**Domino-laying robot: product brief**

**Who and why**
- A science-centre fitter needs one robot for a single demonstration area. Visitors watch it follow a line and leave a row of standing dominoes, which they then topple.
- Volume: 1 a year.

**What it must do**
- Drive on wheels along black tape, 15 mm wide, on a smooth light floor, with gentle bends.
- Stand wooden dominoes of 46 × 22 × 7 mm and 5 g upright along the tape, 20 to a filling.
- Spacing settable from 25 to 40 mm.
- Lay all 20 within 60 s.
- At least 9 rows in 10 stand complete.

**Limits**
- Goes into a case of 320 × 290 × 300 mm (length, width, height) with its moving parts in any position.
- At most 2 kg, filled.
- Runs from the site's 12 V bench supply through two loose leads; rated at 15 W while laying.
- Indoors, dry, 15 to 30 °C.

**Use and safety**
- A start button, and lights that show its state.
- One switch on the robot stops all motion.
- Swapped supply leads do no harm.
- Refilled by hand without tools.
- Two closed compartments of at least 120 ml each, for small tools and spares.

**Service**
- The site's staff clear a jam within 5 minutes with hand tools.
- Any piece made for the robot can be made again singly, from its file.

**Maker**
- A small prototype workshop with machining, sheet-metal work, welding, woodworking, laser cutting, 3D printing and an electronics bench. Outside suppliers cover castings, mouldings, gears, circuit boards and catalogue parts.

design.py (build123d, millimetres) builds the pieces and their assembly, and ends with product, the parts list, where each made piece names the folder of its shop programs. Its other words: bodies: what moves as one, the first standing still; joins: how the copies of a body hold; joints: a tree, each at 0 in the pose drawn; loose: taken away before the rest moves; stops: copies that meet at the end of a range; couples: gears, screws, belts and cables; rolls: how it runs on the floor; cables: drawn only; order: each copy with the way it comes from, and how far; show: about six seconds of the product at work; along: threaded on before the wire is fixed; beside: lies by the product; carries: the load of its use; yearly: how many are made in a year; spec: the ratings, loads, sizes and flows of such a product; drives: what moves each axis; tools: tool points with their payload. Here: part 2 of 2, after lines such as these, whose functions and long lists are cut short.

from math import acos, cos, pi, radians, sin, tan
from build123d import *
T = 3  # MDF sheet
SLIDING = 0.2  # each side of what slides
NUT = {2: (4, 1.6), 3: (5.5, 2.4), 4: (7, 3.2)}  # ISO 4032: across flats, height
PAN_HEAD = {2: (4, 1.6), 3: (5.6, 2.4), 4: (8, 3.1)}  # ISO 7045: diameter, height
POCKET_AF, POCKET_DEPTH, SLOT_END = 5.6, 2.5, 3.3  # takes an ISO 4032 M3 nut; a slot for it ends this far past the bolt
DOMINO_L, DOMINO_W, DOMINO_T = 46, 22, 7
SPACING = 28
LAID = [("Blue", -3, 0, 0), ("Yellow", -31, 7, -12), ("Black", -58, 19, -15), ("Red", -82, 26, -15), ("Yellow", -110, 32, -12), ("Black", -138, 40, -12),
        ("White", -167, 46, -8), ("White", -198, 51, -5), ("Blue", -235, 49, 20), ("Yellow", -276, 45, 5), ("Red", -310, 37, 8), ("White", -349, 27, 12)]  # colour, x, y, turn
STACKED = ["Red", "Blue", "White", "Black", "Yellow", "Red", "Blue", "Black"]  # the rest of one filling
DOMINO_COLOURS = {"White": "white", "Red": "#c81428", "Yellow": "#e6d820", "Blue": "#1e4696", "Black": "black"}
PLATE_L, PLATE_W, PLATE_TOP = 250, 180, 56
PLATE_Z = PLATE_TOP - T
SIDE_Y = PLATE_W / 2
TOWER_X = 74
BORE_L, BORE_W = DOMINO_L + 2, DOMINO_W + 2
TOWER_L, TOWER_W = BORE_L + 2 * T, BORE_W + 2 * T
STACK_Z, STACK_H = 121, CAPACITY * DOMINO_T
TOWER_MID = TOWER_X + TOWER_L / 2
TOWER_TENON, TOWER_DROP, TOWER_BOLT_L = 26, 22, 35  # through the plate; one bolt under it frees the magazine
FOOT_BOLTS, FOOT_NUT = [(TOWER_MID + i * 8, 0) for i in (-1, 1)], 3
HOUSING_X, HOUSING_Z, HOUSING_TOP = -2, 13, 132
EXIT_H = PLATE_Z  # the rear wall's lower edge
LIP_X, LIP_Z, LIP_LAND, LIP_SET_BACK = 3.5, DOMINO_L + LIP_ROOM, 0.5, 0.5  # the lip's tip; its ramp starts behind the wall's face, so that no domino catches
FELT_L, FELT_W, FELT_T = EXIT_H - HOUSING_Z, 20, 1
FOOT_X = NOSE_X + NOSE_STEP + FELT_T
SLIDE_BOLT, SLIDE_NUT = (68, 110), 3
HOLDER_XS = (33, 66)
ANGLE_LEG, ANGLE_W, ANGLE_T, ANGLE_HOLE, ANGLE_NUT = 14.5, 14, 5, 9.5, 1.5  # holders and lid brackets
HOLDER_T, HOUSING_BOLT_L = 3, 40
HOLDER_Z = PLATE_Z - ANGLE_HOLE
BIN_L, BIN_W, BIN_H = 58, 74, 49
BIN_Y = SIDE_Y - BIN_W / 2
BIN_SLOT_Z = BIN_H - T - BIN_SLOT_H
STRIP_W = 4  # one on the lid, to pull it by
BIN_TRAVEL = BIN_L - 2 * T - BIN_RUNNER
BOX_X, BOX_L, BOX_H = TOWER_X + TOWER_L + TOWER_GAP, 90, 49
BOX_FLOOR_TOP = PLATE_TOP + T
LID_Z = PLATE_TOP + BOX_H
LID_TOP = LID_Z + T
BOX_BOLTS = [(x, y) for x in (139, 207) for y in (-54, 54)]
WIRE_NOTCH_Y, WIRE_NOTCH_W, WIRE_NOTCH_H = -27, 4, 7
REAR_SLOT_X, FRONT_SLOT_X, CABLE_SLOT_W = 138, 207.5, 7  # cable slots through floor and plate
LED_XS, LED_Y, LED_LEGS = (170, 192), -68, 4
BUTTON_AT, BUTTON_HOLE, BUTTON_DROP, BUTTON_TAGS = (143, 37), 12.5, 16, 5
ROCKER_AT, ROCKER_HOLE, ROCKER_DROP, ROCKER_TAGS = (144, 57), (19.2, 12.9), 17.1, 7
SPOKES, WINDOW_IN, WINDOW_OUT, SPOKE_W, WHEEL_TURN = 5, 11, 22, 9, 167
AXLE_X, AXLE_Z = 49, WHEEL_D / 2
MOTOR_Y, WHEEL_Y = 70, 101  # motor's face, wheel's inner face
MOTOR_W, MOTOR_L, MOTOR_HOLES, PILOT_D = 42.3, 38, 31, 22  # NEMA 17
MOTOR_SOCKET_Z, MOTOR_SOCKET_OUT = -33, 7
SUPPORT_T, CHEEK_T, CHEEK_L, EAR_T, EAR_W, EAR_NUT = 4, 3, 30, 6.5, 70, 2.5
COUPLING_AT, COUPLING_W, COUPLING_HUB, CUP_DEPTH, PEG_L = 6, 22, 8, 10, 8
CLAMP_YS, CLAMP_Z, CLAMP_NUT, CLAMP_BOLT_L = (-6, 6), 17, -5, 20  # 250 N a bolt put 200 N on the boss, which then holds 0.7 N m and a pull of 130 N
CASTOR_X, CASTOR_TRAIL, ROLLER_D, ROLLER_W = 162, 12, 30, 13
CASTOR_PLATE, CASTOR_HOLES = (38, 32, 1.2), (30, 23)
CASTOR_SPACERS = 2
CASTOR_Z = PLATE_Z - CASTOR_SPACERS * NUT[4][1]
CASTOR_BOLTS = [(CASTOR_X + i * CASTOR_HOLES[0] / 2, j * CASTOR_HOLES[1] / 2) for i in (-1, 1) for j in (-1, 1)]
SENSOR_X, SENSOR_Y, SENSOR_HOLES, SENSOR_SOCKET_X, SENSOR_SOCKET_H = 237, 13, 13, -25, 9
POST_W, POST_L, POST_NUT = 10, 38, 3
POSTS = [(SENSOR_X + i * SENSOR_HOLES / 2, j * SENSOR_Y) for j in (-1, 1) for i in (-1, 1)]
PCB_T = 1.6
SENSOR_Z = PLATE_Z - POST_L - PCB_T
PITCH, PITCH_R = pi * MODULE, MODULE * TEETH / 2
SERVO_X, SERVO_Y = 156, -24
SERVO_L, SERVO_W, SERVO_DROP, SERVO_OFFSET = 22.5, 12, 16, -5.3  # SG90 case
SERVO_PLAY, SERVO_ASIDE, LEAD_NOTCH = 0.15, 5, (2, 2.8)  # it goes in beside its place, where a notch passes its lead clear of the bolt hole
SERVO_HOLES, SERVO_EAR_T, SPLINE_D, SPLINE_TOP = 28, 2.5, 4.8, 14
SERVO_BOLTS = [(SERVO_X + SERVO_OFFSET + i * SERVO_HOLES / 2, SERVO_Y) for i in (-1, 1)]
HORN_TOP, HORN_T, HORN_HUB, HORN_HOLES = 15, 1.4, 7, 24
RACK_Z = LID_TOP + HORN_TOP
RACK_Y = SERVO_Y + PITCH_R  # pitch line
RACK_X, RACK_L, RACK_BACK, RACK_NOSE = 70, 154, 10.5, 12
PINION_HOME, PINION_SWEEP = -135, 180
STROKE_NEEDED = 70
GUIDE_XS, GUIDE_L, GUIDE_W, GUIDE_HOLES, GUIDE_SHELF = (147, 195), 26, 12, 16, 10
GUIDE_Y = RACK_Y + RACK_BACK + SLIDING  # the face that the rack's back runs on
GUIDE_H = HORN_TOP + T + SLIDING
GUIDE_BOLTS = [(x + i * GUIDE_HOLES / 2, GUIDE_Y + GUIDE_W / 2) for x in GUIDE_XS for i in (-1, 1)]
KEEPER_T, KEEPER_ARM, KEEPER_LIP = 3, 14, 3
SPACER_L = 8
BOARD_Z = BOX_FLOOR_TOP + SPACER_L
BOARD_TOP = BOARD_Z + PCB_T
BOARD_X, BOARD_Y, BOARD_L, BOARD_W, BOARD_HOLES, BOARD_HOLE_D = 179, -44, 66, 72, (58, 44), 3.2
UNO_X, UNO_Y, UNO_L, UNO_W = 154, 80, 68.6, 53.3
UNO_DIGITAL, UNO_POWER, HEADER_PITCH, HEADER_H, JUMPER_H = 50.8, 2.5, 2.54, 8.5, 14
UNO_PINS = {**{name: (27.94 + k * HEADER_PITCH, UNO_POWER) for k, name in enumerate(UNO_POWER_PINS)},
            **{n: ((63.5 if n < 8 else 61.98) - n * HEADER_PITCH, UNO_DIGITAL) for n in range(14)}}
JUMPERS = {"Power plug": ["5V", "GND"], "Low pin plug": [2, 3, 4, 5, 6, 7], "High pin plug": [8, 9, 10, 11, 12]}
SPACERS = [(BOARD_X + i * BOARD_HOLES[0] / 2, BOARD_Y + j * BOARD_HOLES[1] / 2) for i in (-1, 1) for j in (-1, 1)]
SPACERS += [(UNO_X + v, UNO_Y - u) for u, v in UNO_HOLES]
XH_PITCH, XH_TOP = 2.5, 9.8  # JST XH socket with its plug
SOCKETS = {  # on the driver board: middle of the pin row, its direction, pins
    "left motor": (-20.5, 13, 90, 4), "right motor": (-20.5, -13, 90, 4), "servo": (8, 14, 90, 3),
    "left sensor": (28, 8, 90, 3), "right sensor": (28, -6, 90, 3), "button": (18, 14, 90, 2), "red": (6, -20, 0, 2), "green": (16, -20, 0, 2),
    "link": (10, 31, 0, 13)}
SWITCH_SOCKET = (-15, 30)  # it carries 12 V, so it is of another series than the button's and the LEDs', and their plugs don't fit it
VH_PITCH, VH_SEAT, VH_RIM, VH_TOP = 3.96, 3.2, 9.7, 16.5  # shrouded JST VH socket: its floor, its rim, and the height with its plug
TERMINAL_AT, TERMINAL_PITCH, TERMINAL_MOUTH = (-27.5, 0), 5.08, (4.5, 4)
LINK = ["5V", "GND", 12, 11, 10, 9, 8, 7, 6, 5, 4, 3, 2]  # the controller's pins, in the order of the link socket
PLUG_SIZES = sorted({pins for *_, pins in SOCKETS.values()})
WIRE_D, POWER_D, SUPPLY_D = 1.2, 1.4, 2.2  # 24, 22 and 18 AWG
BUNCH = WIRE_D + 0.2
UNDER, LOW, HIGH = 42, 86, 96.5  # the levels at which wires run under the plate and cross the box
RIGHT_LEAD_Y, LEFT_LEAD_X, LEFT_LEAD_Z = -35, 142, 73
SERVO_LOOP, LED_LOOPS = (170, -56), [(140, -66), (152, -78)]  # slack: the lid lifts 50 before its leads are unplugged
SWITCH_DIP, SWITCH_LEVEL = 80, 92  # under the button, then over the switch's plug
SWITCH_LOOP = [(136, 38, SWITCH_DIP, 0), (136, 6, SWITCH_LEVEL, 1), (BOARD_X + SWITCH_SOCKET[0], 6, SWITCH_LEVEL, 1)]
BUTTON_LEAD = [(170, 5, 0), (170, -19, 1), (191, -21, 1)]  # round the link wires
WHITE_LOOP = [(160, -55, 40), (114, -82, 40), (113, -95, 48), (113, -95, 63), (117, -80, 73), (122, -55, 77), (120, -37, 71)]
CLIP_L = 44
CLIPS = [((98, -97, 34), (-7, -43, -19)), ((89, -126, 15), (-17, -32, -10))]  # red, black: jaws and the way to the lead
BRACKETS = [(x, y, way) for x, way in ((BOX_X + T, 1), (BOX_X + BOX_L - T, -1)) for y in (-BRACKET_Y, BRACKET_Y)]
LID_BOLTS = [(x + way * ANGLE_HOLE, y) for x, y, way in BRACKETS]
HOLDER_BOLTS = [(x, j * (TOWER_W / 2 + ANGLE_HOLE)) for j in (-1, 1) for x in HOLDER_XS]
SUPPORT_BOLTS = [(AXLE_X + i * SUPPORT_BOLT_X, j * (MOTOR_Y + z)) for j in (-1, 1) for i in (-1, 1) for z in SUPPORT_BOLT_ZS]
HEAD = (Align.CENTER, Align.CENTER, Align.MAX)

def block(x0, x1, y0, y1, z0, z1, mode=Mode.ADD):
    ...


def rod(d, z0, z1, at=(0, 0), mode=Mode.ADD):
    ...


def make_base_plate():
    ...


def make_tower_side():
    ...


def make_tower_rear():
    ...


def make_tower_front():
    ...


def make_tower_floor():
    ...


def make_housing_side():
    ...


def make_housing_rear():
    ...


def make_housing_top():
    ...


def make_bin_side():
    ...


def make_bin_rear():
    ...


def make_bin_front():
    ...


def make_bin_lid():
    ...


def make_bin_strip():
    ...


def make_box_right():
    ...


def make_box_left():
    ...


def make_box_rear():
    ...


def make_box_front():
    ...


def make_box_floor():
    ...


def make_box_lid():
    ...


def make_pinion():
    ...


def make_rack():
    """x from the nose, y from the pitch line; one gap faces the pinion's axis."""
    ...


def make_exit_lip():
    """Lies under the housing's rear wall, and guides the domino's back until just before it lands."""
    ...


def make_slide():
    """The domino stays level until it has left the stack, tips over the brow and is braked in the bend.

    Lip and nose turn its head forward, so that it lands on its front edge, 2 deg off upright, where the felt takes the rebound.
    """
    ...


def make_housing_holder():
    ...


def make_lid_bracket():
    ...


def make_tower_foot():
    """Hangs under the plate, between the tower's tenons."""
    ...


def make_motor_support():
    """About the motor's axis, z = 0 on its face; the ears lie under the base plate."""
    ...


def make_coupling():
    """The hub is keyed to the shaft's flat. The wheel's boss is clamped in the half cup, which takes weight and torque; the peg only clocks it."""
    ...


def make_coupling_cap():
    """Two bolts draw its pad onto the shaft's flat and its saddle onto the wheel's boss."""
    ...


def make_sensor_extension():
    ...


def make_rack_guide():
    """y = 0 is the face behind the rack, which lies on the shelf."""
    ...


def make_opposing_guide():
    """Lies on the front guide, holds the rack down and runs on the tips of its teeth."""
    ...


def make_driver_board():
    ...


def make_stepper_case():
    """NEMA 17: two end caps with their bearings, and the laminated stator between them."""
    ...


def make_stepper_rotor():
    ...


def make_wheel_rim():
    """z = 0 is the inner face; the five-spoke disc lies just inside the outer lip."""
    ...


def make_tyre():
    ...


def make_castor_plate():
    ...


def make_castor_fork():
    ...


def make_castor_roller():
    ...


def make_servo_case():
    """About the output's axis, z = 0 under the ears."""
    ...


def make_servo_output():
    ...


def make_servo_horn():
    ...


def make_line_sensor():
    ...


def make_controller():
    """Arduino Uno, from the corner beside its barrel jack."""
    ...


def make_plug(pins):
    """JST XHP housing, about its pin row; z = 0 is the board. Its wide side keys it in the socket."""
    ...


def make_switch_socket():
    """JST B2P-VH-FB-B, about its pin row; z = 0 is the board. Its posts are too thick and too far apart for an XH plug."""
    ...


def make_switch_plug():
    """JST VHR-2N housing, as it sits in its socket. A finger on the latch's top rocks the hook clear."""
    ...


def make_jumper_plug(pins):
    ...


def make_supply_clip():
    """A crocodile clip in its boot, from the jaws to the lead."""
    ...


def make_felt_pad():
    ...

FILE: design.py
def make_cable_tie():
    """Drawn tight round both supply leads, it takes their pull off the terminal."""
    with BuildPart() as tie:
        with BuildSketch():
            SlotOverall(2 * SUPPLY_D + 2.1, SUPPLY_D + 2, rotation=90)
            SlotOverall(2 * SUPPLY_D + 0.1, SUPPLY_D, rotation=90, mode=Mode.SUBTRACT)
        extrude(amount=2.5)
        block(-5.2, -1.7, -2.2, 2.2, 0, 4.4)  # lock
    return tie.part


def make_led():
    with BuildPart() as led:
        rod(5, 0, 8.6)
        fillet(led.edges().sort_by(Axis.Z)[-1], 2.4)
        rod(5.8, 0, 1)
        for x in (-1.25, 1.25):
            block(x - 0.25, x + 0.25, -0.25, 0.25, -LED_LEGS, 0)
    return led.part


def make_button():
    with BuildPart() as button:
        rod(12, -12, 0)  # M12 x 1
        rod(16, 0, 3)
        rod(10, 3, 7)
        fillet(button.edges().sort_by(Axis.Z)[-1], 1.5)
        for x in (-BUTTON_TAGS / 2, BUTTON_TAGS / 2):
            block(x - 0.25, x + 0.25, -1.2, 1.2, -BUTTON_DROP, -12)
    return button.part


def make_button_nut():
    with BuildPart() as nut:
        with BuildSketch():
            RegularPolygon(7, 6, major_radius=False)
            Circle(6, mode=Mode.SUBTRACT)
        extrude(amount=2)
    return nut.part


def make_rocker_switch():
    with BuildPart() as switch:
        block(-9.5, 9.5, -6.35, 6.35, -11, 0)
        block(-10.5, 10.5, -7.5, 7.5, 0, 2)
        with BuildSketch(Plane.XZ):
            Polygon((-8.3, 2), (8.3, 2), (8.3, 5), (0, 3.2), (-8.3, 3), align=None)
        extrude(amount=5, both=True)
        for x in (-ROCKER_TAGS / 2, ROCKER_TAGS / 2):
            block(x - 0.4, x + 0.4, -2.4, 2.4, -ROCKER_DROP, -11)
    return switch.part


def make_domino():
    with BuildPart() as domino:
        Box(DOMINO_T, DOMINO_W, DOMINO_L)
        fillet(domino.edges(), 0.5)
    return domino.part


def make_spacer():
    with BuildPart() as spacer:
        with BuildSketch():
            RegularPolygon(NUT[3][0] / 2, 6, major_radius=False)
            Circle(1.5, mode=Mode.SUBTRACT)
        extrude(amount=SPACER_L)
    return spacer.part


def make_screw(d, length):
    """ISO 7045 pan head with a cross recess."""
    head, high = PAN_HEAD[d]
    with BuildPart() as screw:
        rod(head, 0, high)
        fillet(screw.edges().sort_by(Axis.Z)[-1], 0.5 * high)
        rod(d, -length, 0)
        chamfer(screw.edges().sort_by(Axis.Z)[0], 0.12 * d)
        with Locations((0, 0, high)), PolarLocations(0, 2, angular_range=180):
            Box(0.5 * head, 0.2 * d, 0.55 * high, align=HEAD, mode=Mode.SUBTRACT)
    return screw.part


def make_cap_screw(length):
    """ISO 4762 M3."""
    with BuildPart() as bolt:
        rod(5.5, 0, 3)
        rod(3, -length, 0)
        chamfer(bolt.edges().sort_by(Axis.Z)[0], 0.35)
        with BuildSketch(Plane.XY.offset(3)):
            RegularPolygon(1.25, 6, major_radius=False)
        extrude(amount=-1.6, mode=Mode.SUBTRACT)
    return bolt.part


def make_nut(d):
    with BuildPart() as nut:
        with BuildSketch():
            RegularPolygon(NUT[d][0] / 2, 6, major_radius=False)
            Circle(d / 2, mode=Mode.SUBTRACT)
        extrude(amount=NUT[d][1])
    return nut.part


# ================================================================ placing
X, Y, Z = Vector(1, 0, 0), Vector(0, 1, 0), Vector(0, 0, 1)


def at(point, z=Z, x=None):
    """A place whose own z points along z."""
    z = z.normalized()
    x = x or (Y if abs(z.X) > 0.9 else X)
    return Plane(point, x - z * x.dot(z), z).location


def lengthwise(x, y, z):
    """An upright panel along x, whose sheet lies from y to y + T."""
    return at((x, y + T, z), -Y)


def crosswise(x, y, z):
    """An upright panel along y, whose sheet lies from x to x + T."""
    return at((x, y, z), X)


def copies(name, *numbers):
    return [f"{name}-{k}" for k in numbers]


def every(name, count):
    return copies(name, *range(1, count + 1))


def put(names, way=Z, travel=30):
    return {"put": [names] if isinstance(names, str) else names, "from": list(way), "travel": travel}


def group(name, *steps):
    return {"group": name, "steps": list(steps)}


SIDES = (-1, 1)  # right, left
MOTORS = [at((AXLE_X, j * MOTOR_Y, AXLE_Z), Y * j) for j in SIDES]
SUPPORTS = [at((AXLE_X, j * MOTOR_Y, AXLE_Z), Y * j, X * -j) for j in SIDES]
ROTORS = [place * Rot(0, 0, WHEEL_TURN) for place in SUPPORTS]
COUPLINGS = [place * Pos(0, 0, COUPLING_AT) for place in ROTORS]
WHEELS = [place * Pos(0, 0, WHEEL_Y - MOTOR_Y) for place in ROTORS]
SERVO = Pos(SERVO_X, SERVO_Y, LID_TOP)
BIN_LID_Z = PLATE_TOP + BIN_SLOT_Z + SLIDING

UNO = at((UNO_X, UNO_Y, BOARD_Z), Z, -Y)
SWITCH_PLUG = Pos(BOARD_X, BOARD_Y, BOARD_TOP) * Pos(*SWITCH_SOCKET)
RED_CLIP, BLACK_CLIP = (at(jaws, Vector(way)) for jaws, way in CLIPS)


def plug_places(pins):
    return [Pos(BOARD_X + x, BOARD_Y + y, BOARD_TOP) * Rot(0, 0, turn) for x, y, turn, count in SOCKETS.values() if count == pins]


def uno_pin(name, height):
    return (UNO * Pos(*UNO_PINS[name], PCB_T + HEADER_H + height)).position


def jumper_place(name):
    return at((uno_pin(JUMPERS[name][0], 0) + uno_pin(JUMPERS[name][-1], 0)) / 2, Z, Y)


def domino_places(colour):
    """Those of one colour: first the row, then the stack, which rests on the rack."""
    row = [Pos(x, y, DOMINO_L / 2) * Rot(0, 0, turn) for name, x, y, turn in LAID if name == colour]
    return row + [Pos(TOWER_MID, 0, RACK_Z + T + (k + 0.5) * DOMINO_T) * Rot(0, 90, 0) for k, name in enumerate(STACKED) if name == colour]


FILLING = [name for name, *_ in LAID] + STACKED
DOMINOES = [f"{name} domino-{FILLING[:k + 1].count(name)}" for k, name in enumerate(FILLING)]
ROW, STACK = DOMINOES[:len(LAID)], DOMINOES[len(LAID):]


# ================================================================ wiring
def wire(colour, d, corners, bend=4):
    """A wire along straight runs, with each corner rounded to that many diameters."""
    points = [Vector(p) for p in corners]
    ways = [(b - a).normalized() for a, b in zip(points, points[1:])]
    through = [(points[0], ways[0])]
    for p, before, after in zip(points[1:], ways, ways[1:]):
        back = max(bend * d * tan(radians(before.get_angle(after)) / 2), d)
        through += [(p - before * back, before), (p + after * back, after)]
    through.append((points[-1], ways[-1]))
    return {"d": d, "finish": f"{colour} plastic", "through": [["chassis", [round(v, 2) for v in p], [round(v, 3) for v in way]] for p, way in through]}


def loom(colours, d, *way):
    """Wires side by side; each corner is a point and the step from one wire to the next. None leaves a place free."""
    return [wire(colour, d, [Vector(p) + step * (k - (len(colours) - 1) / 2) for p, step in way]) for k, colour in enumerate(colours) if colour]


def socket(lead, z=BOARD_TOP + XH_TOP):
    """The corner at height z over a plug of the driver board."""
    x, y, turn, _ = SOCKETS[lead]
    return Vector(BOARD_X + x, BOARD_Y + y, z), (Y if turn else X) * XH_PITCH


def switch_end(z=BOARD_TOP + VH_TOP):
    return Vector(SWITCH_PLUG.position.X, SWITCH_PLUG.position.Y, z), X * VH_PITCH


def motor_end(j, out=0):
    return (AXLE_X + MOTOR_W / 2 + MOTOR_SOCKET_OUT + out, j * (MOTOR_Y + MOTOR_SOCKET_Z), AXLE_Z), Z * 2


def sensor_end(j, up=0):
    return Vector(SENSOR_X + SENSOR_SOCKET_X, j * SENSOR_Y, SENSOR_Z + PCB_T + SENSOR_SOCKET_H + up), Y * XH_PITCH


def supply(colour, side, clip, under, table):
    """From the terminal down through tie and plate to the clip, and on to the bench supply."""
    x, y, z = BOARD_X + TERMINAL_AT[0] - TERMINAL_MOUTH[0], BOARD_Y + side * (SUPPLY_D + 0.1) / 2, BOARD_TOP + TERMINAL_MOUTH[1]
    jaws, tail = (clip * Pos(0, 0, -8)).position, (clip * Pos(0, 0, CLIP_L + 6)).position
    return wire(colour, SUPPLY_D, [(x, BOARD_Y + side * TERMINAL_PITCH / 2, z), (REAR_SLOT_X, y, z), (REAR_SLOT_X, y, under), jaws, tail, *table])


def sensor_lead(j, lead, colours, x, level):
    """Up through the front slot and over to its socket, one wire above the other."""
    top, step = socket(lead, level)
    return loom(colours, WIRE_D, sensor_end(j), sensor_end(j, 9), ((x, 3 * j, UNDER + 3), X * BUNCH), ((x, 3 * j, level), (X - Z) * BUNCH),
                (top, step - Z * BUNCH), socket(lead))


def servo_lead(level):
    """In a level loop to its socket."""
    (x, y), (top, _) = SERVO_LOOP, socket("servo", level)
    way = [((SERVO_X + SERVO_OFFSET + SERVO_L / 2, SERVO_Y), Y), ((x, SERVO_Y), X + Y), ((x, y), X + Y), ((top.X, y), Y - X), ((top.X, top.Y), -X)]
    return loom(["#6b4226", "red", "orange"], WIRE_D, *(((*p, level), step * BUNCH) for p, step in way), socket("servo"))


def led_lead(colour, x, far):
    """In an upright loop to its socket."""
    way = [(x, LED_Y, HIGH), (*far, HIGH), (*far, LOW), socket(colour, LOW)[0]]
    return loom([colour, "black"], WIRE_D, ((x, LED_Y, LID_TOP - LED_LEGS), X * XH_PITCH), *((p, Y * BUNCH) for p in way), socket(colour))


def first_wire(*way):
    """The corners of the first of three wires."""
    return [point - step for point, step in way]


def link_wire(k, colour):
    """From the link socket over to the controller's pin."""
    (middle, step), end = socket("link"), uno_pin(LINK[k], JUMPER_H)
    start, level = middle + step * (k - (len(LINK) - 1) / 2), HIGH + BUNCH * (k == 0)
    return wire(colour, WIRE_D, [start, (start.X, start.Y, level), (start.X, 0, level), (end.X, end.Y, level), end])


COILS, RIBBON = ["black", "green", "red", "blue"], ["#6b4226", "orange", "yellow", "green", "blue"]
cables = [
    supply("red", 1, RED_CLIP, AXLE_Z, [(72, -172, 2), (44, -198, 2), (48, -225, 2), (49, -262, 1.5)]),
    supply("black", -1, BLACK_CLIP, UNDER, [(42, -190, 4.5), (36, -228, 1.5), (44, -249, 4.5), (72, -264, 2)]),
    # Steppers: the right lead rises through the rear slot, the left one comes in through the left wall
    *loom(COILS, WIRE_D, motor_end(-1), motor_end(-1, 25), ((REAR_SLOT_X, RIGHT_LEAD_Y, AXLE_Z), Y * BUNCH), ((REAR_SLOT_X, RIGHT_LEAD_Y, LOW), Y * BUNCH),
          socket("right motor", LOW), socket("right motor")),
    *loom(COILS, WIRE_D, motor_end(1), motor_end(1, 25), ((LEFT_LEAD_X, MOTOR_Y, UNDER), (X + Z) * BUNCH), ((LEFT_LEAD_X, SIDE_Y + 6, UNDER), X * BUNCH),
          ((LEFT_LEAD_X, SIDE_Y + 6, LEFT_LEAD_Z), X * BUNCH), ((LEFT_LEAD_X, 15, LEFT_LEAD_Z), X * BUNCH), ((LEFT_LEAD_X, -12, LOW), X * BUNCH),
          socket("left motor", LOW), socket("left motor")),
    # Sensors: the right one's white signal wire loops round the plate's edge and in by the notch of the rear wall
    *sensor_lead(1, "left sensor", ["white", "red", "black"], FRONT_SLOT_X - 1.5, LOW),
    *sensor_lead(-1, "right sensor", [None, "red", "black"], FRONT_SLOT_X + 1.2, LOW + 6),
    wire("white", WIRE_D, [*first_wire(sensor_end(-1), sensor_end(-1, 12)), *WHITE_LOOP, (BOX_X - 10, WIRE_NOTCH_Y, BOX_FLOOR_TOP + 2),
                           (REAR_SLOT_X, WIRE_NOTCH_Y, BOX_FLOOR_TOP + 2), (REAR_SLOT_X, WIRE_NOTCH_Y, LOW + 3),
                           *first_wire(socket("right sensor", LOW + 3), socket("right sensor"))]),
    # What the lid carries: servo, switch, button and LEDs
    *servo_lead(HIGH - 2),
    *loom(["red", "red"], POWER_D, ((*ROCKER_AT, LID_TOP - ROCKER_DROP), X * ROCKER_TAGS), ((*ROCKER_AT, SWITCH_DIP), X * ROCKER_TAGS),
          *(((x, y, z), (X + Y * turn) * 2) for x, y, z, turn in SWITCH_LOOP), switch_end(SWITCH_LEVEL), switch_end()),
    *loom(["yellow", "black"], WIRE_D, ((*BUTTON_AT, LID_TOP - BUTTON_DROP), X * BUTTON_TAGS), ((*BUTTON_AT, LOW), X * BUTTON_TAGS),
          *(((x, y, LOW), (X + Y * turn) * BUNCH) for x, y, turn in BUTTON_LEAD), socket("button", LOW), socket("button")),
    *led_lead("red", LED_XS[0], LED_LOOPS[0]), *led_lead("green", LED_XS[1], LED_LOOPS[1]),
    *(link_wire(k, colour) for k, colour in enumerate(["red", "black", *RIBBON, *RIBBON, "white"]))]

# ================================================================ the product
# Motor screws, support bolts, clamp bolts and the pusher's screws are bought with a nylon locking patch, which their names leave out
SCREWS = {  # name: thread, length
    "Motor screw": (3, 8), "Support bolt": (3, 10), "Holder bolt": (3, 10), "Slide bolt": (3, 12), "Foot bolt": (3, 10),
    "Post bolt": (3, 10), "Sensor bolt": (3, 8), "Castor bolt": (4, 16), "Box bolt": (3, 10), "Spacer screw": (3, 6), "Board screw": (3, 5),
    "Bracket bolt": (3, 10), "Lid bolt": (3, 8), "Guide bolt": (3, 25), "Keeper bolt": (3, 30), "Servo bolt": (2, 8), "Pinion bolt": (2, 8),
    "Horn screw": (2, 5)}
NUTS = {"Support nut": 3, "Holder nut": 3, "Housing nut": 3, "Slide nut": 3, "Foot nut": 3, "Tower nut": 3, "Coupling nut": 3, "Post nut": 3, "Castor nut": 4, "Box nut": 3,
        "Bracket nut": 3, "Lid nut": 3, "Guide nut": 3, "Servo nut": 2, "Pinion nut": 2}
PANELS = ["Base plate", "Tower side", "Tower rear", "Tower front", "Tower floor", "Housing side", "Housing rear", "Housing top",
          "Bin side", "Bin rear", "Bin front", "Bin lid", "Bin strip", "Box right", "Box left", "Box rear", "Box front", "Box floor", "Box lid"]
PRINTS = {"Slide": "black", "Exit lip": "black", "Housing holder": "black", "Tower foot": "black", "Lid bracket": "black", "Sensor extension": "black", "Opposing guide": "#d01828"}
STEPPER = "stepper motor NEMA 17, 42 x 38, 1.8 deg, 2.8 ohm 1.2 A, 0.36 N m"
MICRO_SERVO = "micro servo SG90, 180 deg, 5 V 0.6 A, 0.17 N m"
WHEEL = "robot wheel 62 x 26 with rubber tyre, TT socket"
CASTOR = "swivel castor 30 mm, plate 38 x 32"


def thread(d, pitch, a, b, male=False):
    return {"male": male, "d": d, "pitch": pitch, "from": list(a), "to": list(b)}


def folder(name):
    return name.lower().replace(" ", "_")


pieces = {
    **{name: {"folder": folder(name), "material": "MDF", "finish": "MDF"} for name in PANELS},
    **{name: {"folder": folder(name), "material": "MDF", "finish": "white paint"} for name in ("Pinion", "Rack")},
    **{name: {"folder": folder(name), "material": "PLA", "finish": f"{colour} plastic"} for name, colour in PRINTS.items()},
    **{name: {"folder": folder(name), "material": "PETG", "finish": "black plastic"} for name in ("Motor support", "Coupling", "Coupling cap")},
    "Rear guide": {"folder": "rack_guide", "material": "PLA", "finish": "#7d8c82 plastic"},
    "Front guide": {"folder": "rack_guide", "material": "PLA", "finish": "#d01828 plastic"},
    "Driver board": {"folder": "driver_board", "material": "FR4", "finish": "green plastic"},
    **{name: {"bought": f"ISO7045 M{d}x{length}"} for name, (d, length) in SCREWS.items()},
    **{name: {"bought": f"ISO4032 M{d}"} for name, d in NUTS.items()},
    "Housing bolt": {"bought": f"ISO4762 M3x{HOUSING_BOLT_L}"},
    "Tower bolt": {"bought": f"ISO4762 M3x{TOWER_BOLT_L}"},
    "Clamp bolt": {"bought": f"ISO4762 M3x{CLAMP_BOLT_L}"},
    "Felt pad": {"bought": f"self-adhesive felt pad {FELT_L} x {FELT_W} x {FELT_T}", "material": "felt", "finish": "black fabric", "grams": 0.2},
    "Cable tie": {"bought": "cable tie 2.5 x 100, nylon", "material": "PA6", "finish": "black plastic", "grams": 0.1},
    "Spacer": {"bought": "hexagon spacer M3x8, brass", "material": "brass", "finish": "brass", "grams": 1.3, "threads": [thread(3, 0.5, (0, 0, 0), (0, 0, SPACER_L))]},
    "Stepper case": {"bought": STEPPER, "material": "steel", "finish": "blackened steel", "grams": 215,
                     "threads": [thread(3, 0.5, (i * MOTOR_HOLES / 2, j * MOTOR_HOLES / 2, 0), (i * MOTOR_HOLES / 2, j * MOTOR_HOLES / 2, -5)) for i in SIDES for j in SIDES]},
    "Stepper rotor": {"bought": STEPPER, "material": "steel", "finish": "steel", "grams": 55},
    "Wheel rim": {"bought": WHEEL, "material": "ABS", "finish": "#e6e018 plastic", "grams": 13},
    "Tyre": {"bought": WHEEL, "material": "rubber", "finish": "black rubber", "grams": 18},
    "Castor plate": {"bought": CASTOR, "material": "steel", "finish": "zinc steel", "grams": 16},
    "Castor fork": {"bought": CASTOR, "material": "steel", "finish": "zinc steel", "grams": 15},
    "Castor roller": {"bought": CASTOR, "material": "PP", "finish": "black plastic", "grams": 8},
    "Servo case": {"bought": MICRO_SERVO, "material": "ABS", "finish": "#1c46b4 plastic", "grams": 8.5},
    "Servo output": {"bought": MICRO_SERVO, "material": "acetal (POM)", "finish": "white plastic", "grams": 0.5, "threads": [thread(2, 0.4, (0, 0, SPLINE_TOP), (0, 0, SPLINE_TOP - 5))]},
    "Servo horn": {"bought": "double-arm horn for the SG90 spline", "material": "PA6", "finish": "white plastic", "grams": 0.4},
    "Line sensor": {"bought": "infrared line sensor module TCRT5000, 5 V 20 mA", "material": "FR4", "finish": "black plastic", "grams": 4},
    "Controller": {"bought": "controller board Arduino Uno R3, 5 V 50 mA", "material": "FR4", "finish": "#0b6f8a plastic", "grams": 25},
    "Red LED": {"bought": "LED 5", "finish": "#d8301c plastic"},
    "Green LED": {"bought": "LED 5", "finish": "#50f090 plastic"},
    "Start button": {"bought": "momentary push button 12 mm, 12 V 1 A", "material": "PA6", "finish": "black plastic", "grams": 4, "threads": [thread(12, 1, (0, 0, 0), (0, 0, -10), True)]},
    "Button nut": {"bought": "panel nut M12x1", "material": "brass", "finish": "nickel", "grams": 1, "threads": [thread(12, 1, (0, 0, 0), (0, 0, 2))]},
    "Rocker switch": {"bought": "SWITCH rocker", "finish": "black plastic"},
    **{f"{pins}-way plug": {"bought": f"crimp plug JST XHP-{pins}, 3 A", "material": "PA6", "finish": "white plastic", "grams": 0.15 * pins} for pins in PLUG_SIZES},
    "Switch socket": {"bought": "shrouded header JST B2P-VH-FB-B, 10 A", "material": "PBT-GF30", "finish": "white plastic", "grams": 0.9},
    "Switch plug": {"bought": "crimp plug JST VHR-2N, 10 A", "material": "PA6", "finish": "white plastic", "grams": 0.8},
    **{name: {"bought": f"crimp pin plug 2.54 mm, {len(pins)}-way", "material": "PA6", "finish": "black plastic", "grams": 0.2 * len(pins)} for name, pins in JUMPERS.items()},
    **{f"{colour} clip": {"bought": f"crocodile clip with {colour.lower()} boot, 5 A", "material": "PVC", "finish": f"{colour.lower()} plastic", "grams": 3} for colour in ("Red", "Black")},
    **{f"{name} domino": {"bought": f"toppling domino {DOMINO_L} x {DOMINO_W} x {DOMINO_T}, {name.lower()}", "material": "beech", "finish": f"{colour} paint", "grams": 5, "prop": True}
       for name, colour in DOMINO_COLOURS.items()},
}

glued = [(f"Tower side-{k}", wall) for k in (1, 2) for wall in ("Tower rear-1", "Tower front-1", "Tower floor-1")]
glued += [(f"Housing side-{k}", wall) for k in (1, 2) for wall in ("Housing rear-1", "Housing top-1", "Exit lip-1")]
glued += [("Exit lip-1", "Housing rear-1"), ("Felt pad-1", "Slide-1")]
glued += [(f"Bin {end}-{k}", other) for k in (1, 2) for end in ("rear", "front") for other in (*copies("Bin side", 2 * k - 1, 2 * k), "Base plate-1")]
glued += [(strip, f"Bin lid-{k}") for k in (1, 2) for strip in copies("Bin strip", k, k + 2)]
glued += [(f"Box {end}-1", f"Box {other}-1") for end in ("rear", "front") for other in ("right", "left", "floor")]
glued += [(part, "Box lid-1") for part in ("Red LED-1", "Green LED-1")]

order = [{"put": ["Base plate-1"]}]
for k, j in enumerate(SIDES, 1):
    four, rotor = range(4 * k - 3, 4 * k + 1), Plane(ROTORS[k - 1])
    order += [
        group(f"drive {k}", put(f"Motor support-{k}"), put(copies("Support nut", *four[:2]), -X, 10), put(copies("Support nut", *four[2:]), X, 10),
              put([f"Stepper case-{k}", f"Stepper rotor-{k}"], Y * -j, 70), put(copies("Motor screw", *four), Y * j)),
        put(f"@drive {k}", -Z), put(copies("Support bolt", *four)),
        group(f"coupling {k}", put(f"Coupling-{k}"), put(f"Coupling nut-{2 * k - 1}", -rotor.y_dir, 15), put(f"Coupling nut-{2 * k}", rotor.y_dir, 15)),
        put(f"@coupling {k}", Y * j), put(f"Coupling cap-{k}", rotor.x_dir), put([f"Wheel rim-{k}", f"Tyre-{k}"], Y * j),
        put(copies("Clamp bolt", 2 * k - 1, 2 * k), rotor.x_dir),
        group(f"sensor {k}", put(f"Line sensor-{k}"), put(copies("Sensor extension", 2 * k - 1, 2 * k)), put(copies("Post nut", *four), Y, 10),
              put(copies("Sensor bolt", 2 * k - 1, 2 * k), -Z)),
        put(f"@sensor {k}", -Z), put(copies("Post bolt", 2 * k - 1, 2 * k))]
order += [
    put(every("Castor bolt", 4)), put(copies("Castor nut", 1, 2, 3, 4), -Z), put(copies("Castor nut", 5, 6, 7, 8), -Z),
    put(["Castor plate-1", "Castor fork-1", "Castor roller-1"], -Z), put(copies("Castor nut", 9, 10, 11, 12), -Z, 8),
    group("slide", put("Slide-1"), put("Felt pad-1", -X), put(every("Slide nut", 2), X, 15)),
    group("housing", put("Housing side-1"), put("Housing rear-1", Y), put("Exit lip-1", Y), put("Housing top-1", Y), put("@slide", Y), put("Housing side-2", Y),
          put("Slide bolt-1", -Y), put("Slide bolt-2", Y), put(copies("Housing holder", 1, 2), -Y), put(copies("Housing holder", 3, 4), Y),
          put(copies("Holder nut", 1, 2), -Y, 10), put(copies("Holder nut", 3, 4), Y, 10), put(every("Housing bolt", 2), -Y, 50), put(every("Housing nut", 2), Y)),
    put("@housing", -X, 90), put(every("Holder bolt", 4)),
    group("foot", put("Tower foot-1"), put("Foot nut-1", -X, 10), put("Foot nut-2", X, 10)), put("@foot", -Z), put(every("Foot bolt", 2)),
    group("lid", put("Box lid-1"), {"put": ["Servo case-1", "Servo output-1"], "path": [[0, SERVO_ASIDE, 0], [0, 0, 30]]},
          put(every("Servo bolt", 2)), put(every("Servo nut", 2), -Z),
          put(["Red LED-1", "Green LED-1", "Start button-1", "Rocker switch-1"]), put("Button nut-1", -Z),
          put(["Rear guide-1", "Front guide-1"]), put("Opposing guide-1"), put(every("Guide bolt", 2) + every("Keeper bolt", 2), Z, 40), put(every("Guide nut", 4), -Z)),
    group("box", put("Box floor-1"), put(every("Spacer", len(SPACERS))), put(every("Spacer screw", len(SPACERS)), -Z),
          put("Box rear-1", -X), put("Box front-1", X), put("Box right-1", -Y), put("Box left-1", Y)),
    put("@box"), put(every("Box bolt", 4), Z, 60), put(every("Box nut", 4), -Z),
    group("board", put("Driver board-1"), put("Switch socket-1")), put("@board", Z, 60),
    put("Controller-1", Z, 60), put(every("Board screw", len(SPACERS)), Z, 50), {"put": ["Cable tie-1"], "in_place": "tied"},
    put([f"{pins}-way plug-{k}" for pins in PLUG_SIZES for k in range(1, len(plug_places(pins)) + 1)] + ["Switch plug-1"]), put([f"{name}-1" for name in JUMPERS]),
    *(step for k, (_, _, way) in enumerate(BRACKETS, 1) for step in (
        group(f"bracket {k}", put(f"Lid bracket-{k}"), put(f"Lid nut-{k}", X * way, 15), put(f"Bracket nut-{k}", X * way, 15)), put(f"@bracket {k}"))),
    put(copies("Bracket bolt", 1, 2), -X), put(copies("Bracket bolt", 3, 4), X),
    group("tower", put("Tower side-1"), put("Tower floor-1", Y), put("Tower rear-1", Y), put("Tower front-1", Y), put("Tower side-2", Y)),
    put("@tower", Z, 90), put("Tower bolt-1", -Y, 40), put("Tower nut-1", Y)]
for k in (1, 2):
    order += [
        group(f"bin lid {k}", put(f"Bin lid-{k}"), put(f"Bin strip-{k}"), put(f"Bin strip-{k + 2}", -Z)),
        group(f"bin {k}", put(f"Bin side-{2 * k - 1}"), put(f"Bin front-{k}", Y), put(f"@bin lid {k}", Y, 80), put(f"Bin rear-{k}", -X), put(f"Bin side-{2 * k}", Y)),
        put(f"@bin {k}", Z, 80)]

order += [
    put("@lid"), put(every("Lid bolt", 4)), put("Rack-1", X, 150),
    group("pinion", put("Servo horn-1"), put("Pinion-1"), put(every("Pinion bolt", 2)), put(every("Pinion nut", 2), -Z)),
    put("@pinion"), put("Horn screw-1"), put(["Red clip-1", "Black clip-1"], -Y),
    *(put(name, Z, STACK_H) for name in STACK), put(ROW, -X, 12)]

product = {
    "name": "Domino-laying robot",
    "yearly": 1,
    "pieces": pieces,
    "bodies": {
        "chassis": ["Base plate-1"],
        **{f"{side} wheel": [*(f"{part}-{k}" for part in ("Stepper rotor", "Coupling", "Coupling cap", "Wheel rim", "Tyre")),
                             *copies("Coupling nut", 2 * k - 1, 2 * k), *copies("Clamp bolt", 2 * k - 1, 2 * k)]
           for k, side in enumerate(("right", "left"), 1)},
        "castor fork": ["Castor fork-1"],
        "castor roller": ["Castor roller-1"],
        "pinion": ["Servo output-1", "Servo horn-1", "Horn screw-1", "Pinion-1", *every("Pinion bolt", 2), *every("Pinion nut", 2)],
        "rack": ["Rack-1"],
        "right bin lid": ["Bin lid-1", "Bin strip-1", "Bin strip-3"],
        "left bin lid": ["Bin lid-2", "Bin strip-2", "Bin strip-4"],
        "laid row": ROW},
    "joins": [*([a, b, "glue"] for a, b in glued), ["Rocker switch-1", "Box lid-1", "snap"],
              ["Switch socket-1", "Driver board-1", "solder"], ["Switch plug-1", "Switch socket-1", "snap"],
              *([f"Coupling-{k}", f"{part}-{k}", "clamp"] for k in (1, 2) for part in ("Wheel rim", "Stepper rotor")),
              # The horn sits on a spline under its screw, and the pin plugs in the controller's spring contacts
              ["Servo horn-1", "Servo output-1", "press"], *([f"{name}-1", "Controller-1", "press"] for name in JUMPERS)],
    "joints": [
        *({"name": f"{side} wheel", "type": "hinge", "on": "chassis", "moves": f"{side} wheel", "at": [AXLE_X, j * MOTOR_Y, AXLE_Z], "axis": [0, 1, 0]}
          for side, j in zip(("right", "left"), SIDES)),
        {"name": "castor swivel", "type": "hinge", "on": "chassis", "moves": "castor fork", "at": [CASTOR_X, 0, CASTOR_Z - 7], "axis": [0, 0, 1]},
        {"name": "castor roll", "type": "hinge", "on": "castor fork", "moves": "castor roller", "at": [CASTOR_X - CASTOR_TRAIL, 0, ROLLER_D / 2], "axis": [0, 1, 0]},
        {"name": "pinion", "type": "hinge", "on": "chassis", "moves": "pinion", "at": [SERVO_X, SERVO_Y, LID_TOP + 8], "axis": [0, 0, 1],
         "range": [PINION_HOME, PINION_HOME + PINION_SWEEP]},
        {"name": "rack", "type": "slide", "on": "chassis", "moves": "rack", "at": [SERVO_X, RACK_Y, RACK_Z + T / 2], "axis": [-1, 0, 0],
         "range": [radians(PINION_HOME) * PITCH_R, radians(PINION_HOME + PINION_SWEEP) * PITCH_R]},
        *({"name": f"{side} bin lid", "type": "slide", "on": "chassis", "moves": f"{side} bin lid", "at": [BIN_L / 2, j * BIN_Y, BIN_LID_Z], "axis": [1, 0, 0],
           "range": [0, BIN_TRAVEL]} for side, j in zip(("right", "left"), SIDES)),
        {"name": "row left behind", "type": "slide", "on": "chassis", "moves": "laid row", "at": [0, 0, 0], "axis": [-1, 0, 0], "range": [0, 3 * SPACING], "loose": True}],
    "stops": [{"joint": f"{side} bin lid", "at": end, "between": pair} for k, side in enumerate(("right", "left"), 1)
              for end, pair in ((0, [f"Bin lid-{k}", f"Bin rear-{k}"]), (BIN_TRAVEL, [f"Bin lid-{k}", f"Bin side-{2 * k}"]))],
    "couples": [{"follows": "rack", "drive": "pinion", "ratio": radians(PITCH_R), "between": ["Rack-1", "Pinion-1"]}],
    "drives": [
        *({"joint": f"{side} wheel", "by": [f"Stepper case-{k}", f"Stepper rotor-{k}"], "rated": 0.1, "peak": 0.15, "speed": 185} for k, side in enumerate(("right", "left"), 1)),
        {"joint": "pinion", "by": ["Servo case-1", "Servo output-1"], "rated": 0.06, "peak": 0.17, "speed": 600}],
    "rolls": {"along": [1, 0, 0], "wheels": [["right wheel", "Tyre-1"], ["left wheel", "Tyre-2"], ["castor roll", "Castor roller-1"]]},
    "tools": [{"on": "Tower floor-1", "at": [TOWER_MID, 0, STACK_Z], "payload_kg": 0.1}],
    #   All of it passes the rocker switch, which so stops both wheels and the pusher.
    #   Two A4988 (sixteenth steps of 0.06 mm, set to 0.5 A rms a coil, 2.8 W together in the cold windings) reach each stepper by four wires. They are enabled only while a row is laid, 45 s.
    # 5 V, 1 A: step-down converter on the driver board, behind the switch.
    #   It feeds the drivers' logic, the servo (0.6 A stalled, three wires), two sensors (20 mA, three wires each) and,
    #   through a diode that keeps a USB lead from feeding the servo, the controller (50 mA, thirteen link wires).
    # Controller pins: 2 start button, 3 and 6 right and left sensor, 4 enable of both drivers, 5 and 12 left step and direction,
    #   7 and 8 right step and direction, 9 and 11 red and green LED through 330 ohm, 10 servo. There are no brakes, encoders or fans.
    "cables": cables,
    "beside": ROW,
    "order": order,
    # The first 15 of each spacing are driven straight, until the housing's cheeks have left the domino; only then does the robot steer.
    "show": [step for k in (1, 2, 3) for step in (  # drive one spacing as the rack withdraws, halt, push, wait for the domino to stand
        {"move": {"roll": k * SPACING, "row left behind": k * SPACING, "pinion": PINION_HOME}, "seconds": 0.8},
        {"move": {"pinion": PINION_HOME + PINION_SWEEP}, "seconds": 0.8}, {"light": True, "seconds": 0.6})],
    "carries": [{"on": ["Tower floor-1"], "newtons": 1}],
    "spec": {"grams": 1400,
             "volts": 12, "watts": 15, "mates": [["Motor support-1", "NEMA 17"], ["Motor support-2", "NEMA 17"]],
             "work": [{"drive": "pinion", "by": "motor", "out": "rack", "travel": STROKE_NEEDED, "newtons": 1.5, "rated": 60}]},
}

if __name__ == "__main__":
    screw = {name: make_screw(*size) for name, size in SCREWS.items()}
    nut2, nut3, nut4, housing_bolt, domino = make_nut(2), make_nut(3), make_nut(4), make_cap_screw(HOUSING_BOLT_L), make_domino()
    plugs = {pins: make_plug(pins) for pins in PLUG_SIZES}
    tower_side, housing_side, bin_side, bin_rear, bin_front = make_tower_side(), make_housing_side(), make_bin_side(), make_bin_rear(), make_bin_front()
    bin_lid, strip, holder, bracket, guide = make_bin_lid(), make_bin_strip(), make_housing_holder(), make_lid_bracket(), make_rack_guide()
    support, coupling, post, sensor, spacer = make_motor_support(), make_coupling(), make_sensor_extension(), make_line_sensor(), make_spacer()
    case, rotor, rim, tyre, led = make_stepper_case(), make_stepper_rotor(), make_wheel_rim(), make_tyre(), make_led()
    cap, clamp_bolt = make_coupling_cap(), make_cap_screw(CLAMP_BOLT_L)
    walls, square = (-TOWER_W / 2, TOWER_W / 2 - T), GridLocations(MOTOR_HOLES, MOTOR_HOLES, 2, 2).local_locations
    castor_nuts = [PLATE_Z - k * NUT[4][1] for k in range(1, CASTOR_SPACERS + 1)] + [CASTOR_Z - CASTOR_PLATE[2] - NUT[4][1]]
    assembly = Compound(children=[
        Pos(0, 0, PLATE_Z) * make_base_plate(),  # Base plate-1
        *[lengthwise(TOWER_MID, y, PLATE_TOP) * tower_side for y in walls],  # Tower side
        crosswise(TOWER_X, 0, STACK_Z) * make_tower_rear(),  # Tower rear-1
        crosswise(TOWER_X + TOWER_L - T, 0, STACK_Z) * make_tower_front(),  # Tower front-1
        Pos(TOWER_MID, 0, STACK_Z - T) * make_tower_floor(),  # Tower floor-1
        Pos(TOWER_MID, 0, PLATE_Z) * make_tower_foot(),  # Tower foot-1
        *[Pos(x, y, PLATE_TOP) * screw["Foot bolt"] for x, y in FOOT_BOLTS],  # Foot bolt
        *[at((x, y, PLATE_Z - FOOT_NUT), -Z) * nut3 for x, y in FOOT_BOLTS],  # Foot nut
        at((TOWER_MID, -TOWER_W / 2, HOLDER_Z), -Y) * make_cap_screw(TOWER_BOLT_L),  # Tower bolt-1
        at((TOWER_MID, TOWER_W / 2, HOLDER_Z), Y) * nut3,  # Tower nut-1
        *[lengthwise(HOUSING_X, y, HOUSING_Z) * housing_side for y in walls],  # Housing side
        crosswise(HOUSING_X, 0, EXIT_H) * make_housing_rear(),  # Housing rear-1
        at((HOUSING_X, 0, HOUSING_TOP - T), Z, -Y) * make_housing_top(),  # Housing top-1
        at((HOUSING_X, TOWER_W / 2, LIP_Z), -Y) * make_exit_lip(),  # Exit lip-1
        at((0, BORE_W / 2, 0), -Y) * make_slide(),  # Slide-1
        at((FOOT_X, 0, HOUSING_Z + FELT_L / 2), -X, Z) * make_felt_pad(),  # Felt pad-1
        *[at((SLIDE_BOLT[0], j * TOWER_W / 2, SLIDE_BOLT[1]), Y * j) * screw["Slide bolt"] for j in SIDES],  # Slide bolt
        *[at((SLIDE_BOLT[0], j * (BORE_W / 2 - SLIDE_NUT), SLIDE_BOLT[1]), Y * -j) * nut3 for j in SIDES],  # Slide nut
        *[at((x, j * TOWER_W / 2, PLATE_Z), Z, Y * j) * holder for j in SIDES for x in HOLDER_XS],  # Housing holder
        *[at((x, -TOWER_W / 2 - HOLDER_T, HOLDER_Z), -Y) * housing_bolt for x in HOLDER_XS],  # Housing bolt
        *[at((x, TOWER_W / 2 + HOLDER_T, HOLDER_Z), Y) * nut3 for x in HOLDER_XS],  # Housing nut
        *[Pos(x, y, PLATE_TOP) * screw["Holder bolt"] for x, y in HOLDER_BOLTS],  # Holder bolt
        *[at((x, y, PLATE_Z - ANGLE_NUT), -Z, Y) * nut3 for x, y in HOLDER_BOLTS],  # Holder nut
        *[lengthwise(0, j * BIN_Y + y, PLATE_TOP) * bin_side for j in SIDES for y in (-BIN_W / 2, BIN_W / 2 - T)],  # Bin side
        *[crosswise(0, j * BIN_Y, PLATE_TOP) * bin_rear for j in SIDES],  # Bin rear
        *[crosswise(BIN_L - T, j * BIN_Y, PLATE_TOP) * bin_front for j in SIDES],  # Bin front
        *[Pos(0, j * BIN_Y, BIN_LID_Z) * bin_lid for j in SIDES],  # Bin lid
        *[Pos(x, j * BIN_Y, BIN_LID_Z + z) * strip for x, z in ((BIN_L - STRIP_W / 2, T), (T + STRIP_W / 2, -T)) for j in SIDES],  # Bin strip
        *[place * support for place in SUPPORTS],  # Motor support
        *[Pos(x, y, PLATE_TOP) * screw["Support bolt"] for x, y in SUPPORT_BOLTS],  # Support bolt
        *[at((x, y, PLATE_Z - EAR_NUT), -Z) * nut3 for x, y in SUPPORT_BOLTS],  # Support nut
        *[place * case for place in MOTORS],  # Stepper case
        *[place * rotor for place in ROTORS],  # Stepper rotor
        *[place * spot * Pos(0, 0, SUPPORT_T) * screw["Motor screw"] for place in MOTORS for spot in square],  # Motor screw
        *[place * coupling for place in COUPLINGS],  # Coupling
        *[place * cap for place in COUPLINGS],  # Coupling cap
        *[place * at((CLAMP_NUT, y, CLAMP_Z), -X) * nut3 for place in COUPLINGS for y in CLAMP_YS],  # Coupling nut
        *[place * at((COUPLING_W / 2, y, CLAMP_Z), X) * clamp_bolt for place in COUPLINGS for y in CLAMP_YS],  # Clamp bolt
        *[place * rim for place in WHEELS],  # Wheel rim
        *[place * tyre for place in WHEELS],  # Tyre
        Pos(CASTOR_X, 0, CASTOR_Z) * make_castor_plate(),  # Castor plate-1
        Pos(CASTOR_X, 0, CASTOR_Z) * make_castor_fork(),  # Castor fork-1
        at((CASTOR_X - CASTOR_TRAIL, 0, ROLLER_D / 2), Y) * make_castor_roller(),  # Castor roller-1
        *[Pos(x, y, PLATE_TOP) * screw["Castor bolt"] for x, y in CASTOR_BOLTS],  # Castor bolt
        *[Pos(x, y, z) * nut4 for z in castor_nuts for x, y in CASTOR_BOLTS],  # Castor nut
        *[Pos(SENSOR_X, j * SENSOR_Y, SENSOR_Z) * sensor for j in SIDES],  # Line sensor
        *[Pos(x, y, PLATE_Z - POST_L) * post for x, y in POSTS],  # Sensor extension
        *[at((x, y, z), Z, Y) * nut3 for x, y in POSTS for z in (PLATE_Z - POST_L + POST_NUT, PLATE_Z - POST_NUT - NUT[3][1])],  # Post nut
        *[Pos(x, y, PLATE_TOP) * screw["Post bolt"] for x, y in POSTS],  # Post bolt
        *[at((x, y, SENSOR_Z), -Z) * screw["Sensor bolt"] for x, y in POSTS],  # Sensor bolt
        Pos(BOX_X, 0, PLATE_TOP) * make_box_floor(),  # Box floor-1
        lengthwise(BOX_X, -SIDE_Y, PLATE_TOP) * make_box_right(),  # Box right-1
        lengthwise(BOX_X, SIDE_Y - T, PLATE_TOP) * make_box_left(),  # Box left-1
        crosswise(BOX_X, 0, PLATE_TOP) * make_box_rear(),  # Box rear-1
        crosswise(BOX_X + BOX_L - T, 0, PLATE_TOP) * make_box_front(),  # Box front-1
        *[Pos(x, y, BOX_FLOOR_TOP) * screw["Box bolt"] for x, y in BOX_BOLTS],  # Box bolt
        *[Pos(x, y, PLATE_Z - NUT[3][1]) * nut3 for x, y in BOX_BOLTS],  # Box nut
        *[Pos(x, y, BOX_FLOOR_TOP) * spacer for x, y in SPACERS],  # Spacer
        *[at((x, y, PLATE_TOP), -Z) * screw["Spacer screw"] for x, y in SPACERS],  # Spacer screw
        *[Pos(x, y, BOARD_TOP) * screw["Board screw"] for x, y in SPACERS],  # Board screw
        Pos(BOARD_X, BOARD_Y, BOARD_Z) * make_driver_board(),  # Driver board-1
        UNO * make_controller(),  # Controller-1
        *[place * plugs[2] for place in plug_places(2)],  # 2-way plug
        *[place * plugs[3] for place in plug_places(3)],  # 3-way plug
        *[place * plugs[4] for place in plug_places(4)],  # 4-way plug
        *[place * plugs[13] for place in plug_places(13)],  # 13-way plug
        SWITCH_PLUG * make_switch_socket(),  # Switch socket-1
        SWITCH_PLUG * make_switch_plug(),  # Switch plug-1
        jumper_place("Power plug") * make_jumper_plug(2),  # Power plug-1
        jumper_place("Low pin plug") * make_jumper_plug(6),  # Low pin plug-1
        jumper_place("High pin plug") * make_jumper_plug(5),  # High pin plug-1
        Pos(REAR_SLOT_X, BOARD_Y, BOX_FLOOR_TOP) * make_cable_tie(),  # Cable tie-1
        RED_CLIP * make_supply_clip(),  # Red clip-1
        BLACK_CLIP * make_supply_clip(),  # Black clip-1
        *[at((x, y, LID_Z), Z, X * way) * bracket for x, y, way in BRACKETS],  # Lid bracket
        *[at((x - way * T, y, LID_Z - ANGLE_HOLE), X * -way) * screw["Bracket bolt"] for x, y, way in BRACKETS],  # Bracket bolt
        *[at((x + way * (ANGLE_T - POCKET_DEPTH), y, LID_Z - ANGLE_HOLE), X * way, Z) * nut3 for x, y, way in BRACKETS],  # Bracket nut
        *[Pos(x, y, LID_TOP) * screw["Lid bolt"] for x, y in LID_BOLTS],  # Lid bolt
        *[Pos(x, y, LID_Z - ANGLE_NUT - NUT[3][1]) * nut3 for x, y in LID_BOLTS],  # Lid nut
        Pos(BOX_X, 0, LID_Z) * make_box_lid(),  # Box lid-1
        Pos(LED_XS[0], LED_Y, LID_TOP) * led,  # Red LED-1
        Pos(LED_XS[1], LED_Y, LID_TOP) * led,  # Green LED-1
        Pos(*BUTTON_AT, LID_TOP) * make_button(),  # Start button-1
        Pos(*BUTTON_AT, LID_Z - 2) * make_button_nut(),  # Button nut-1
        Pos(*ROCKER_AT, LID_TOP) * make_rocker_switch(),  # Rocker switch-1
        SERVO * make_servo_case(),  # Servo case-1
        SERVO * make_servo_output(),  # Servo output-1
        *[Pos(x, y, LID_TOP + SERVO_EAR_T) * screw["Servo bolt"] for x, y in SERVO_BOLTS],  # Servo bolt
        *[at((x, y, LID_Z - NUT[2][1]), Z, Y) * nut2 for x, y in SERVO_BOLTS],  # Servo nut
        SERVO * make_servo_horn(),  # Servo horn-1
        SERVO * Pos(0, 0, HORN_TOP) * screw["Horn screw"],  # Horn screw-1
        SERVO * Pos(0, 0, HORN_TOP) * make_pinion(),  # Pinion-1
        *[SERVO * Pos(i * HORN_HOLES / 2, 0, HORN_TOP + T) * screw["Pinion bolt"] for i in SIDES],  # Pinion bolt
        *[SERVO * Pos(i * HORN_HOLES / 2, 0, HORN_TOP - HORN_T - NUT[2][1]) * nut2 for i in SIDES],  # Pinion nut
        Pos(RACK_X, RACK_Y, RACK_Z) * make_rack(),  # Rack-1
        Pos(GUIDE_XS[0], GUIDE_Y, LID_TOP) * guide,  # Rear guide-1
        Pos(GUIDE_XS[1], GUIDE_Y, LID_TOP) * guide,  # Front guide-1
        Pos(GUIDE_XS[1], GUIDE_Y, LID_TOP + GUIDE_H) * make_opposing_guide(),  # Opposing guide-1
        *[Pos(x, y, LID_TOP + GUIDE_H) * screw["Guide bolt"] for x, y in GUIDE_BOLTS[:2]],  # Guide bolt
        *[Pos(x, y, LID_TOP + GUIDE_H + KEEPER_T) * screw["Keeper bolt"] for x, y in GUIDE_BOLTS[2:]],  # Keeper bolt
        *[Pos(x, y, LID_Z - NUT[3][1]) * nut3 for x, y in GUIDE_BOLTS],  # Guide nut
        *[place * domino for place in domino_places("White")],  # White domino
        *[place * domino for place in domino_places("Red")],  # Red domino
        *[place * domino for place in domino_places("Yellow")],  # Yellow domino
        *[place * domino for place in domino_places("Blue")],  # Blue domino
        *[place * domino for place in domino_places("Black")],  # Black domino
    ])
